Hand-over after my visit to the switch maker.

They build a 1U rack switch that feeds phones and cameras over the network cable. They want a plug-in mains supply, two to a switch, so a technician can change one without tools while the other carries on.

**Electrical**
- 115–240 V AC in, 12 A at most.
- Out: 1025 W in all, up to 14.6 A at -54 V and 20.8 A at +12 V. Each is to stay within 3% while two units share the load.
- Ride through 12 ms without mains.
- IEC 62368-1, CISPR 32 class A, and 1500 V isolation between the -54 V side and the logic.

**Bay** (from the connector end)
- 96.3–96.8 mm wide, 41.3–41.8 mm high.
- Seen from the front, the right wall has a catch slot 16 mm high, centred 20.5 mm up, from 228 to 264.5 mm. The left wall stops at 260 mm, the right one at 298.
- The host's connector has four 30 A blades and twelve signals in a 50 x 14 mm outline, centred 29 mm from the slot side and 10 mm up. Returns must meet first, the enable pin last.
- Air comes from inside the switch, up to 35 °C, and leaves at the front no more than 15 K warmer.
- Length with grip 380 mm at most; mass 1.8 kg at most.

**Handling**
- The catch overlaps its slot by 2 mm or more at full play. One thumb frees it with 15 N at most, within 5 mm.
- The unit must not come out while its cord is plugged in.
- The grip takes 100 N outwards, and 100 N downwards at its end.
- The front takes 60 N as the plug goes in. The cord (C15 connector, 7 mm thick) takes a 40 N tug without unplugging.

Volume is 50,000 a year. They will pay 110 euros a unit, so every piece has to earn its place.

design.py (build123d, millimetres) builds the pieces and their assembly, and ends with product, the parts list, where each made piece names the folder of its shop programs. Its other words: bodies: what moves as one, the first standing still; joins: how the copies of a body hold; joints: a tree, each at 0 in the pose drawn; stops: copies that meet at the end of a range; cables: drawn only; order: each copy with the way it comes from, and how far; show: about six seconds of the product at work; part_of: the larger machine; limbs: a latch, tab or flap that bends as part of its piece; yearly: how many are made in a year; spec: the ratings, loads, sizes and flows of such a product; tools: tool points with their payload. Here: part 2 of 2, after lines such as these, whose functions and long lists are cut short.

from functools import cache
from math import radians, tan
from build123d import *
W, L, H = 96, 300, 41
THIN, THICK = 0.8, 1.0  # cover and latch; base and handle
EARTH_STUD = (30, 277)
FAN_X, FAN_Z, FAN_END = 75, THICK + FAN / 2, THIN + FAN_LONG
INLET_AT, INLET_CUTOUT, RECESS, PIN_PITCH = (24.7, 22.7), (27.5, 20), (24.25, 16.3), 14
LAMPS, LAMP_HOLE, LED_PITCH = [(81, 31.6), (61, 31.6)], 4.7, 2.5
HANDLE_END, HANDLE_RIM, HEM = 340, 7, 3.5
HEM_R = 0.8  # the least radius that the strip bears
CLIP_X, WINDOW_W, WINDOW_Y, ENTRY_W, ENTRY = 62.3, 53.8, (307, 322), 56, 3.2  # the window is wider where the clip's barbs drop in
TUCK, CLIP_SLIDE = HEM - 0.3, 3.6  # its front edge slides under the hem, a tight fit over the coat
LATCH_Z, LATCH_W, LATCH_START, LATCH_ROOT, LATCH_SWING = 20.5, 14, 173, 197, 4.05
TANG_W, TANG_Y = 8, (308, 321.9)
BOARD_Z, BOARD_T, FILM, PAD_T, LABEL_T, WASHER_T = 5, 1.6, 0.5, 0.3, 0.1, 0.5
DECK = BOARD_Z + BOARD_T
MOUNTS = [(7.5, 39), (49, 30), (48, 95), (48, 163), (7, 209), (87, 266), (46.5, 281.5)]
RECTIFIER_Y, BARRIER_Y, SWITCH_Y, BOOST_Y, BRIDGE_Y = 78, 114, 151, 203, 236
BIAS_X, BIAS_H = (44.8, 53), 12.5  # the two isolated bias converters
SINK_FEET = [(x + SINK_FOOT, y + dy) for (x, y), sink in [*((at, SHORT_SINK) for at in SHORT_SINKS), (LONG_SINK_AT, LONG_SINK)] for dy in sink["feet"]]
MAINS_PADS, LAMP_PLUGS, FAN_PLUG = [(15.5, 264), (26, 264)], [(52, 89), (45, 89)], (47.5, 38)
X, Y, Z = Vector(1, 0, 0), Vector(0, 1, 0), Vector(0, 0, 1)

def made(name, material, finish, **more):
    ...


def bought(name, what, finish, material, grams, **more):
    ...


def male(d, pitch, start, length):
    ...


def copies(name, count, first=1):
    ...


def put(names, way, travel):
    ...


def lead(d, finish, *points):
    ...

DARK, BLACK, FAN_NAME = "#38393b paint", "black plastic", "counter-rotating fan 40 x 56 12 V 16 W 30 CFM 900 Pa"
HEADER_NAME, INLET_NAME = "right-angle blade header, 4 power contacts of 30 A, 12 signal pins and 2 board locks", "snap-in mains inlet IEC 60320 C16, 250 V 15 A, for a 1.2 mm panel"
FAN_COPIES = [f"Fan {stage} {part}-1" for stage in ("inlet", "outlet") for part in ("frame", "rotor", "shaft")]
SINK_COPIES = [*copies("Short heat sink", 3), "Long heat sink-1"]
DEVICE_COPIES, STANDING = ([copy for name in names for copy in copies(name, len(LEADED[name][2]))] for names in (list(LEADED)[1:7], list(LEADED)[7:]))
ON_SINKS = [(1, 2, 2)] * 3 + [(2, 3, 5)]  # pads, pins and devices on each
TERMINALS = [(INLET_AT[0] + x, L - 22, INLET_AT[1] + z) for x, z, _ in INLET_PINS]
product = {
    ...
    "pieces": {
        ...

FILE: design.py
        **made("Serial label", "PET", "white plastic"),
        **made("Model label", "PET", BLACK),
        **made("Board", "FR4", "green"),
        **made("Short heat sink", "aluminium 6063-T6", "aluminium"),
        **made("Long heat sink", "aluminium 6063-T6", "aluminium"),
        **made("Thermal pad", "silicone", "grey rubber"),  # ceramic-filled on glass cloth, 1.5 W/mK

        **bought("Rectifier 54V", "dual Schottky diode TO-247, 200 V 40 A, loss 6 W", BLACK, "epoxy", 6),
        **bought("Rectifier 12V", "dual Schottky diode TO-247, 45 V 60 A, loss 5 W", BLACK, "epoxy", 6),
        **bought("Power switch", "MOSFET TO-247, 650 V 70 mOhm, loss 2 W", BLACK, "epoxy", 6),
        **bought("Boost switch", "MOSFET TO-247, 650 V 70 mOhm, loss 12 W", BLACK, "epoxy", 6),  # at 115 V, as all the losses
        **bought("Boost diode", "silicon carbide diode C3D20065D TO-247, 650 V 20 A, loss 4 W", BLACK, "epoxy", 6),
        **bought("Bridge rectifier", "bridge rectifier GBJ2506, 600 V 25 A, loss 16 W", BLACK, "epoxy", 7),  # its insulated back lies on heat-sink paste
        **bought("Sink pin", "knurled solder pin 2 x 8.6 with collar", "tin", "brass C260", 0.3),
        **bought("Transformer 54V", "resonant transformer PQ32/30, 26:7+7 turns, primary 200 uH with 37 uH of leakage, reinforced insulation, loss 8 W", "#d8b830 plastic", "ferrite", 95),
        **bought("Transformer 12V", "resonant transformer PQ32/30, 32:2+2 turns, primary 280 uH with 55 uH of leakage, reinforced insulation, loss 4 W", "#d8b830 plastic", "ferrite", 90),
        **bought("Boost choke", "toroidal choke 36 x 26, 330 uH 12 A, loss 7 W", "copper", "ferrite", 105),
        **bought("Bulk capacitor", "snap-in electrolytic capacitor 30 x 30, 330 uF 450 V", "#4a2c22 plastic", "aluminium", 32),
        **bought("Filter choke", "common-mode choke 23 x 15 x 20, 2 x 2 mH 13 A", "copper", "ferrite", 22),
        **bought("Output connector", HEADER_NAME, BLACK, "PBT-GF30 V0", 12),
        **bought("Output contacts", HEADER_NAME, "gold", "copper", 10),
        **bought("Fan inlet frame", FAN_NAME, "#2b2b2d plastic", "PBT-GF30 V0", 32),
        **bought("Fan outlet frame", FAN_NAME, "#2b2b2d plastic", "PBT-GF30 V0", 28),
        **bought("Fan inlet rotor", FAN_NAME, "#2b2b2d plastic", "PBT-GF30 V0", 14),
        **bought("Fan outlet rotor", FAN_NAME, "#2b2b2d plastic", "PBT-GF30 V0", 12),
        **bought("Fan inlet shaft", FAN_NAME, "stainless steel", "stainless steel 420", 2),
        **bought("Fan outlet shaft", FAN_NAME, "stainless steel", "stainless steel 420", 2),
        **bought("Mains inlet", INLET_NAME, BLACK, "PA6-GF30 V0", 7),
        **bought("Inlet pins", INLET_NAME, "nickel", "brass C260", 4),
        **bought("Lamp holder", "snap-in holder for a 3 mm LED, for a 1.2 mm panel", BLACK, "PA6 V0", 0.1),
        **bought("Lamp sleeve", "adhesive-lined heat-shrink sleeve 6.4 x 10", BLACK, "polyolefin", 0.1),
        **bought("Terminal sleeve", "adhesive-lined heat-shrink sleeve 6.4 x 11", BLACK, "polyolefin", 0.1),
        "Input lamp": {"bought": "LED 3", "finish": "#3f8f5f plastic"},
        "Output lamp": {"bought": "LED 3", "finish": "clear"},
        **bought("Case screw", "undercut countersunk screw M3x5, cross recess, with a locking patch", "zinc steel", "steel", 0.3, threads=male(3, 0.5, 0.7, 5)),
        **bought("Fan screw", "countersunk thread-forming screw 4 x 8, cross recess", "zinc steel", "steel", 0.7, threads=male(4, -1.4, 0.7, 8)),
        **bought("Board screw", "pan head screw M3x6 with captive spring washer, cross recess", "zinc steel", "steel", 0.7, threads=male(3, 0.5, 0, 6 - WASHER_T)),
        **bought("Device screw", "pan head screw M3x10 with captive spring washer, cross recess", "zinc steel", "steel", 0.9, threads=male(3, 0.5, 0, 10 - WASHER_T)),
        **bought("Rivet", "countersunk solid rivet 2.5 x 2.5, set flush", "zinc steel", "steel", 0.1, set=True),
        **bought("Latch rivet", "countersunk solid rivet 2.5 x 2.3, set flush", "zinc steel", "steel", 0.1, set=True),
        **bought("Toothed washer", "toothed lock washer DIN 6798 A 4.3", "zinc steel", "steel", 0.2),
        **bought("Earth lug", "crimp ring terminal M4, 1.5 mm2", "tin", "copper", 0.8),
        "Standoff": {"bought": "STANDOFF M3x5"},
        "Earth stud": {"bought": "STUD M4x8"},
        "Earth nut": {"bought": "ISO4032 M4"},
    },
    "bodies": {"frame": ["Base-1"], "inlet rotor": FAN_COPIES[1:3], "outlet rotor": FAN_COPIES[4:]},
    "joins": [
        *[[copy, "Base-1", "press"] for copy in [*copies("Standoff", len(MOUNTS)), "Earth stud-1"]],  # self-clinching
        *[[copy, "Board-1", "solder"] for copy in [*DEVICE_COPIES, *STANDING, *copies("Sink pin", len(SINK_FEET)), "Output contacts-1"]],
        *[[pin, sink, "press"] for i, sink in enumerate(SINK_COPIES) for pin in copies("Sink pin", ON_SINKS[i][1], 2 * i + 1)],
        *[[copy, "Inlet pins-1", "glue"] for copy in copies("Terminal sleeve", 3)],
        *[[f"Lamp sleeve-{i}", f"Lamp holder-{i}", "glue"] for i in (1, 2)],
        *[[copy, "Board-1", "glue"] for copy in STANDING],  # a bead of silicone takes their weight off the legs
        *[[copy, "Handle-1", "stake"] for copy in copies("Rivet", 4)], *[[copy, "Latch-1", "stake"] for copy in copies("Latch rivet", 2)],
        ["Thumb cap-1", "Latch-1", "snap"], ["Cord clip-1", "Handle-1", "snap"], ["Mains inlet-1", "Faceplate-1", "snap"], ["Output connector-1", "Board-1", "snap"],
        ["Lamp holder-1", "Faceplate-1", "snap"], ["Lamp holder-2", "Faceplate-1", "snap"],
        ["Input lamp-1", "Lamp holder-1", "press"], ["Output lamp-1", "Lamp holder-2", "press"],
        ["Liner-1", "Base-1", "glue"], ["Top liner-1", "Liner-1", "glue"],
        ["Rating label-1", "Cover-1", "glue"], ["Serial label-1", "Handle-1", "glue"], ["Model label-1", "Faceplate-1", "glue"],
    ],
    "joints": [{"name": f"{stage} fan", "type": "hinge", "on": "frame", "moves": f"{stage} rotor", "at": [FAN_X, y, FAN_Z], "axis": [0, way, 0]}
               for stage, y, way in (("inlet", 26, -1), ("outlet", 40, 1))],
    "limbs": [{"name": "latch", "of": "Latch-1", "box": [[-5, LATCH_ROOT, 0], [5, TANG_Y[1] + 1, H]], "at": [THIN / 2, LATCH_ROOT, LATCH_Z],
               "axis": [0, 0, -1], "range": [0, LATCH_SWING], "with": ["Thumb cap-1"]}],
    "stops": [{"joint": "latch", "at": at, "between": ["latch", "Faceplate-1"]} for at in (0, LATCH_SWING)],
    "cables": [
        lead(2.8, "brown plastic", (TERMINALS[0], -Y), ((24, 268, 21.5), -X), ((*MAINS_PADS[0], DECK), -Z)),
        lead(2.8, "blue plastic", (TERMINALS[1], -Y), ((21, 271, 14), X), ((*MAINS_PADS[1], DECK), -Z)),
        lead(2.8, "#7fae2a plastic", (TERMINALS[2], -Y), ((17, 271, 27), -X), ((11.5, 274, 14), -Z), ((EARTH_STUD[0] - 13, EARTH_STUD[1], 3.6), X)),
        lead(2.5, BLACK, ((57.5, FAN_END, 29), Y), ((53.5, 63, 30), -X), ((49, 52, 28), -Y), ((*FAN_PLUG, DECK), -Z)),  # four cores in a sleeve
        # The lamp leads cross the mains side: triple-insulated wire, tacked with silicone to the side of a bulk capacitor and the top of a bias converter
        *[lead(1, colour, ((x, L - 7.2, z + pole * LED_PITCH / 2), -Y), ((x, L - 14, z + pole * LED_PITCH / 2), -Y), ((67.5 + dx, 262, 35 + dz), -Y), ((67.5 + dx, 187, 33 + dz), -Y),
               ((BIAS_X[1] - 2 + dx, BARRIER_Y, DECK + BIAS_H + 1.2 + dz), -Y), ((plug[0] + pole, plug[1], DECK), -Z))
          for (x, z), plug, dx in zip(LAMPS, LAMP_PLUGS, (0.6, -0.6)) for pole, colour, dz in ((1, "red plastic", 0.6), (-1, BLACK, -0.6))],
    ],

    "order": [
        {"put": ["Base-1"]},
        put([*copies("Standoff", len(MOUNTS)), "Earth stud-1"], -Z, 12),
        put("Latch-1", X, 20),
        put(copies("Latch rivet", 2), -X, 10),
        {"group": "handle", "steps": [{"put": ["Handle-1"]}, {"put": ["Cord clip-1"], "path": [[0, -CLIP_SLIDE, 0], [0, 0, 20]]}, put("Serial label-1", Z, 20)]},
        put("@handle", Y, 30),
        put(copies("Rivet", 2), -X, 10),
        put(copies("Rivet", 2, 3), X, 10),
        put("Liner-1", Z, 50),
        *[{"group": f"sink {i + 1}", "steps": [{"put": [sink]}, put(copies("Sink pin", pins, 2 * i + 1), -Z, 10), put(copies("Thermal pad", pads, i + 1), -X, 10),
                                               put(DEVICE_COPIES[2 * i:2 * i + devices], -X, 20), put(copies("Device screw", devices, 2 * i + 1), -X, 20)]}
          for i, (sink, (pads, pins, devices)) in enumerate(zip(SINK_COPIES, ON_SINKS))],
        {"group": "board", "steps": [{"put": ["Board-1"]}, *[put(f"@sink {i + 1}", Z, 40) for i in range(len(SINK_COPIES))],
                                     put(STANDING, Z, 40), put(["Output connector-1", "Output contacts-1"], Z, 20)]},
        put("@board", Z, 50),
        put(copies("Board screw", len(MOUNTS)), Z, 45),
        put("Toothed washer-1", Z, 45),
        put("Earth lug-1", Z, 45),
        put("Earth nut-1", Z, 45),
        {"group": "faceplate", "steps": [{"put": ["Faceplate-1"]}, put(copies("Lamp holder", 2), Y, 10),
                                         put(["Input lamp-1", "Output lamp-1"], -Y, 20), put(copies("Lamp sleeve", 2), -Y, 10), put("Model label-1", Y, 10)]},
        put("@faceplate", Z, 45),
        {"put": ["Mains inlet-1", "Inlet pins-1"], "path": [[0, 18, 0], [0, 0, 4], [0, 10, 0]]},
        put(copies("Terminal sleeve", 3), -Y, 7),
        put(FAN_COPIES, Z, 45),
        put("Top liner-1", Z, 45),
        {"group": "cover", "steps": [{"put": ["Cover-1"]}, put("Rating label-1", Z, 10)]},
        put("@cover", Z, 45),
        put(copies("Case screw", 3), Z, 10),
        put("Case screw-4", X, 10),
        put(copies("Fan screw", 4), -Y, 15),
        put("Thumb cap-1", Y, 20),
    ],
    "show": [
        {"move": {"latch": LATCH_SWING}, "seconds": 1},
        {"move": {"latch": 0}, "seconds": 0.5},
        {"light": True, "seconds": 0.5},
        {"move": {"inlet fan": 1800, "outlet fan": 1440}, "seconds": 4, "steady": True},
    ],
    "spec": {
        "volts": 230, "watts": 1025, "size": [W, HANDLE_END, H], "grams": 1600,  # it takes 115 to 240 V
        "mates": [["Mains inlet-1", "IEC 60320 C16"], ["Fan inlet frame-1", "fan 40"]],
        "swap": {"pull": [0, 1, 0], "grip": "Handle-1", "release": "latch", "tools": False},
        "air": {"in": [0, -1, 0], "watts": 110, "rise": 15},
        "loads": [{"on": "Handle-1", "newtons": 100, "way": [0, 1, 0], "at": [CLIP_X, WINDOW_Y[1], 0.5]},
                  {"on": "Handle-1", "newtons": 100, "way": [0, 0, -1], "at": [W / 2, HANDLE_END - 2, 2 * (THICK + HEM_R)]},
                  {"on": "Faceplate-1", "newtons": 60, "way": [0, -1, 0], "at": [INLET_AT[0], L, INLET_AT[1] - 11]}],  # the plug going in
    },
}
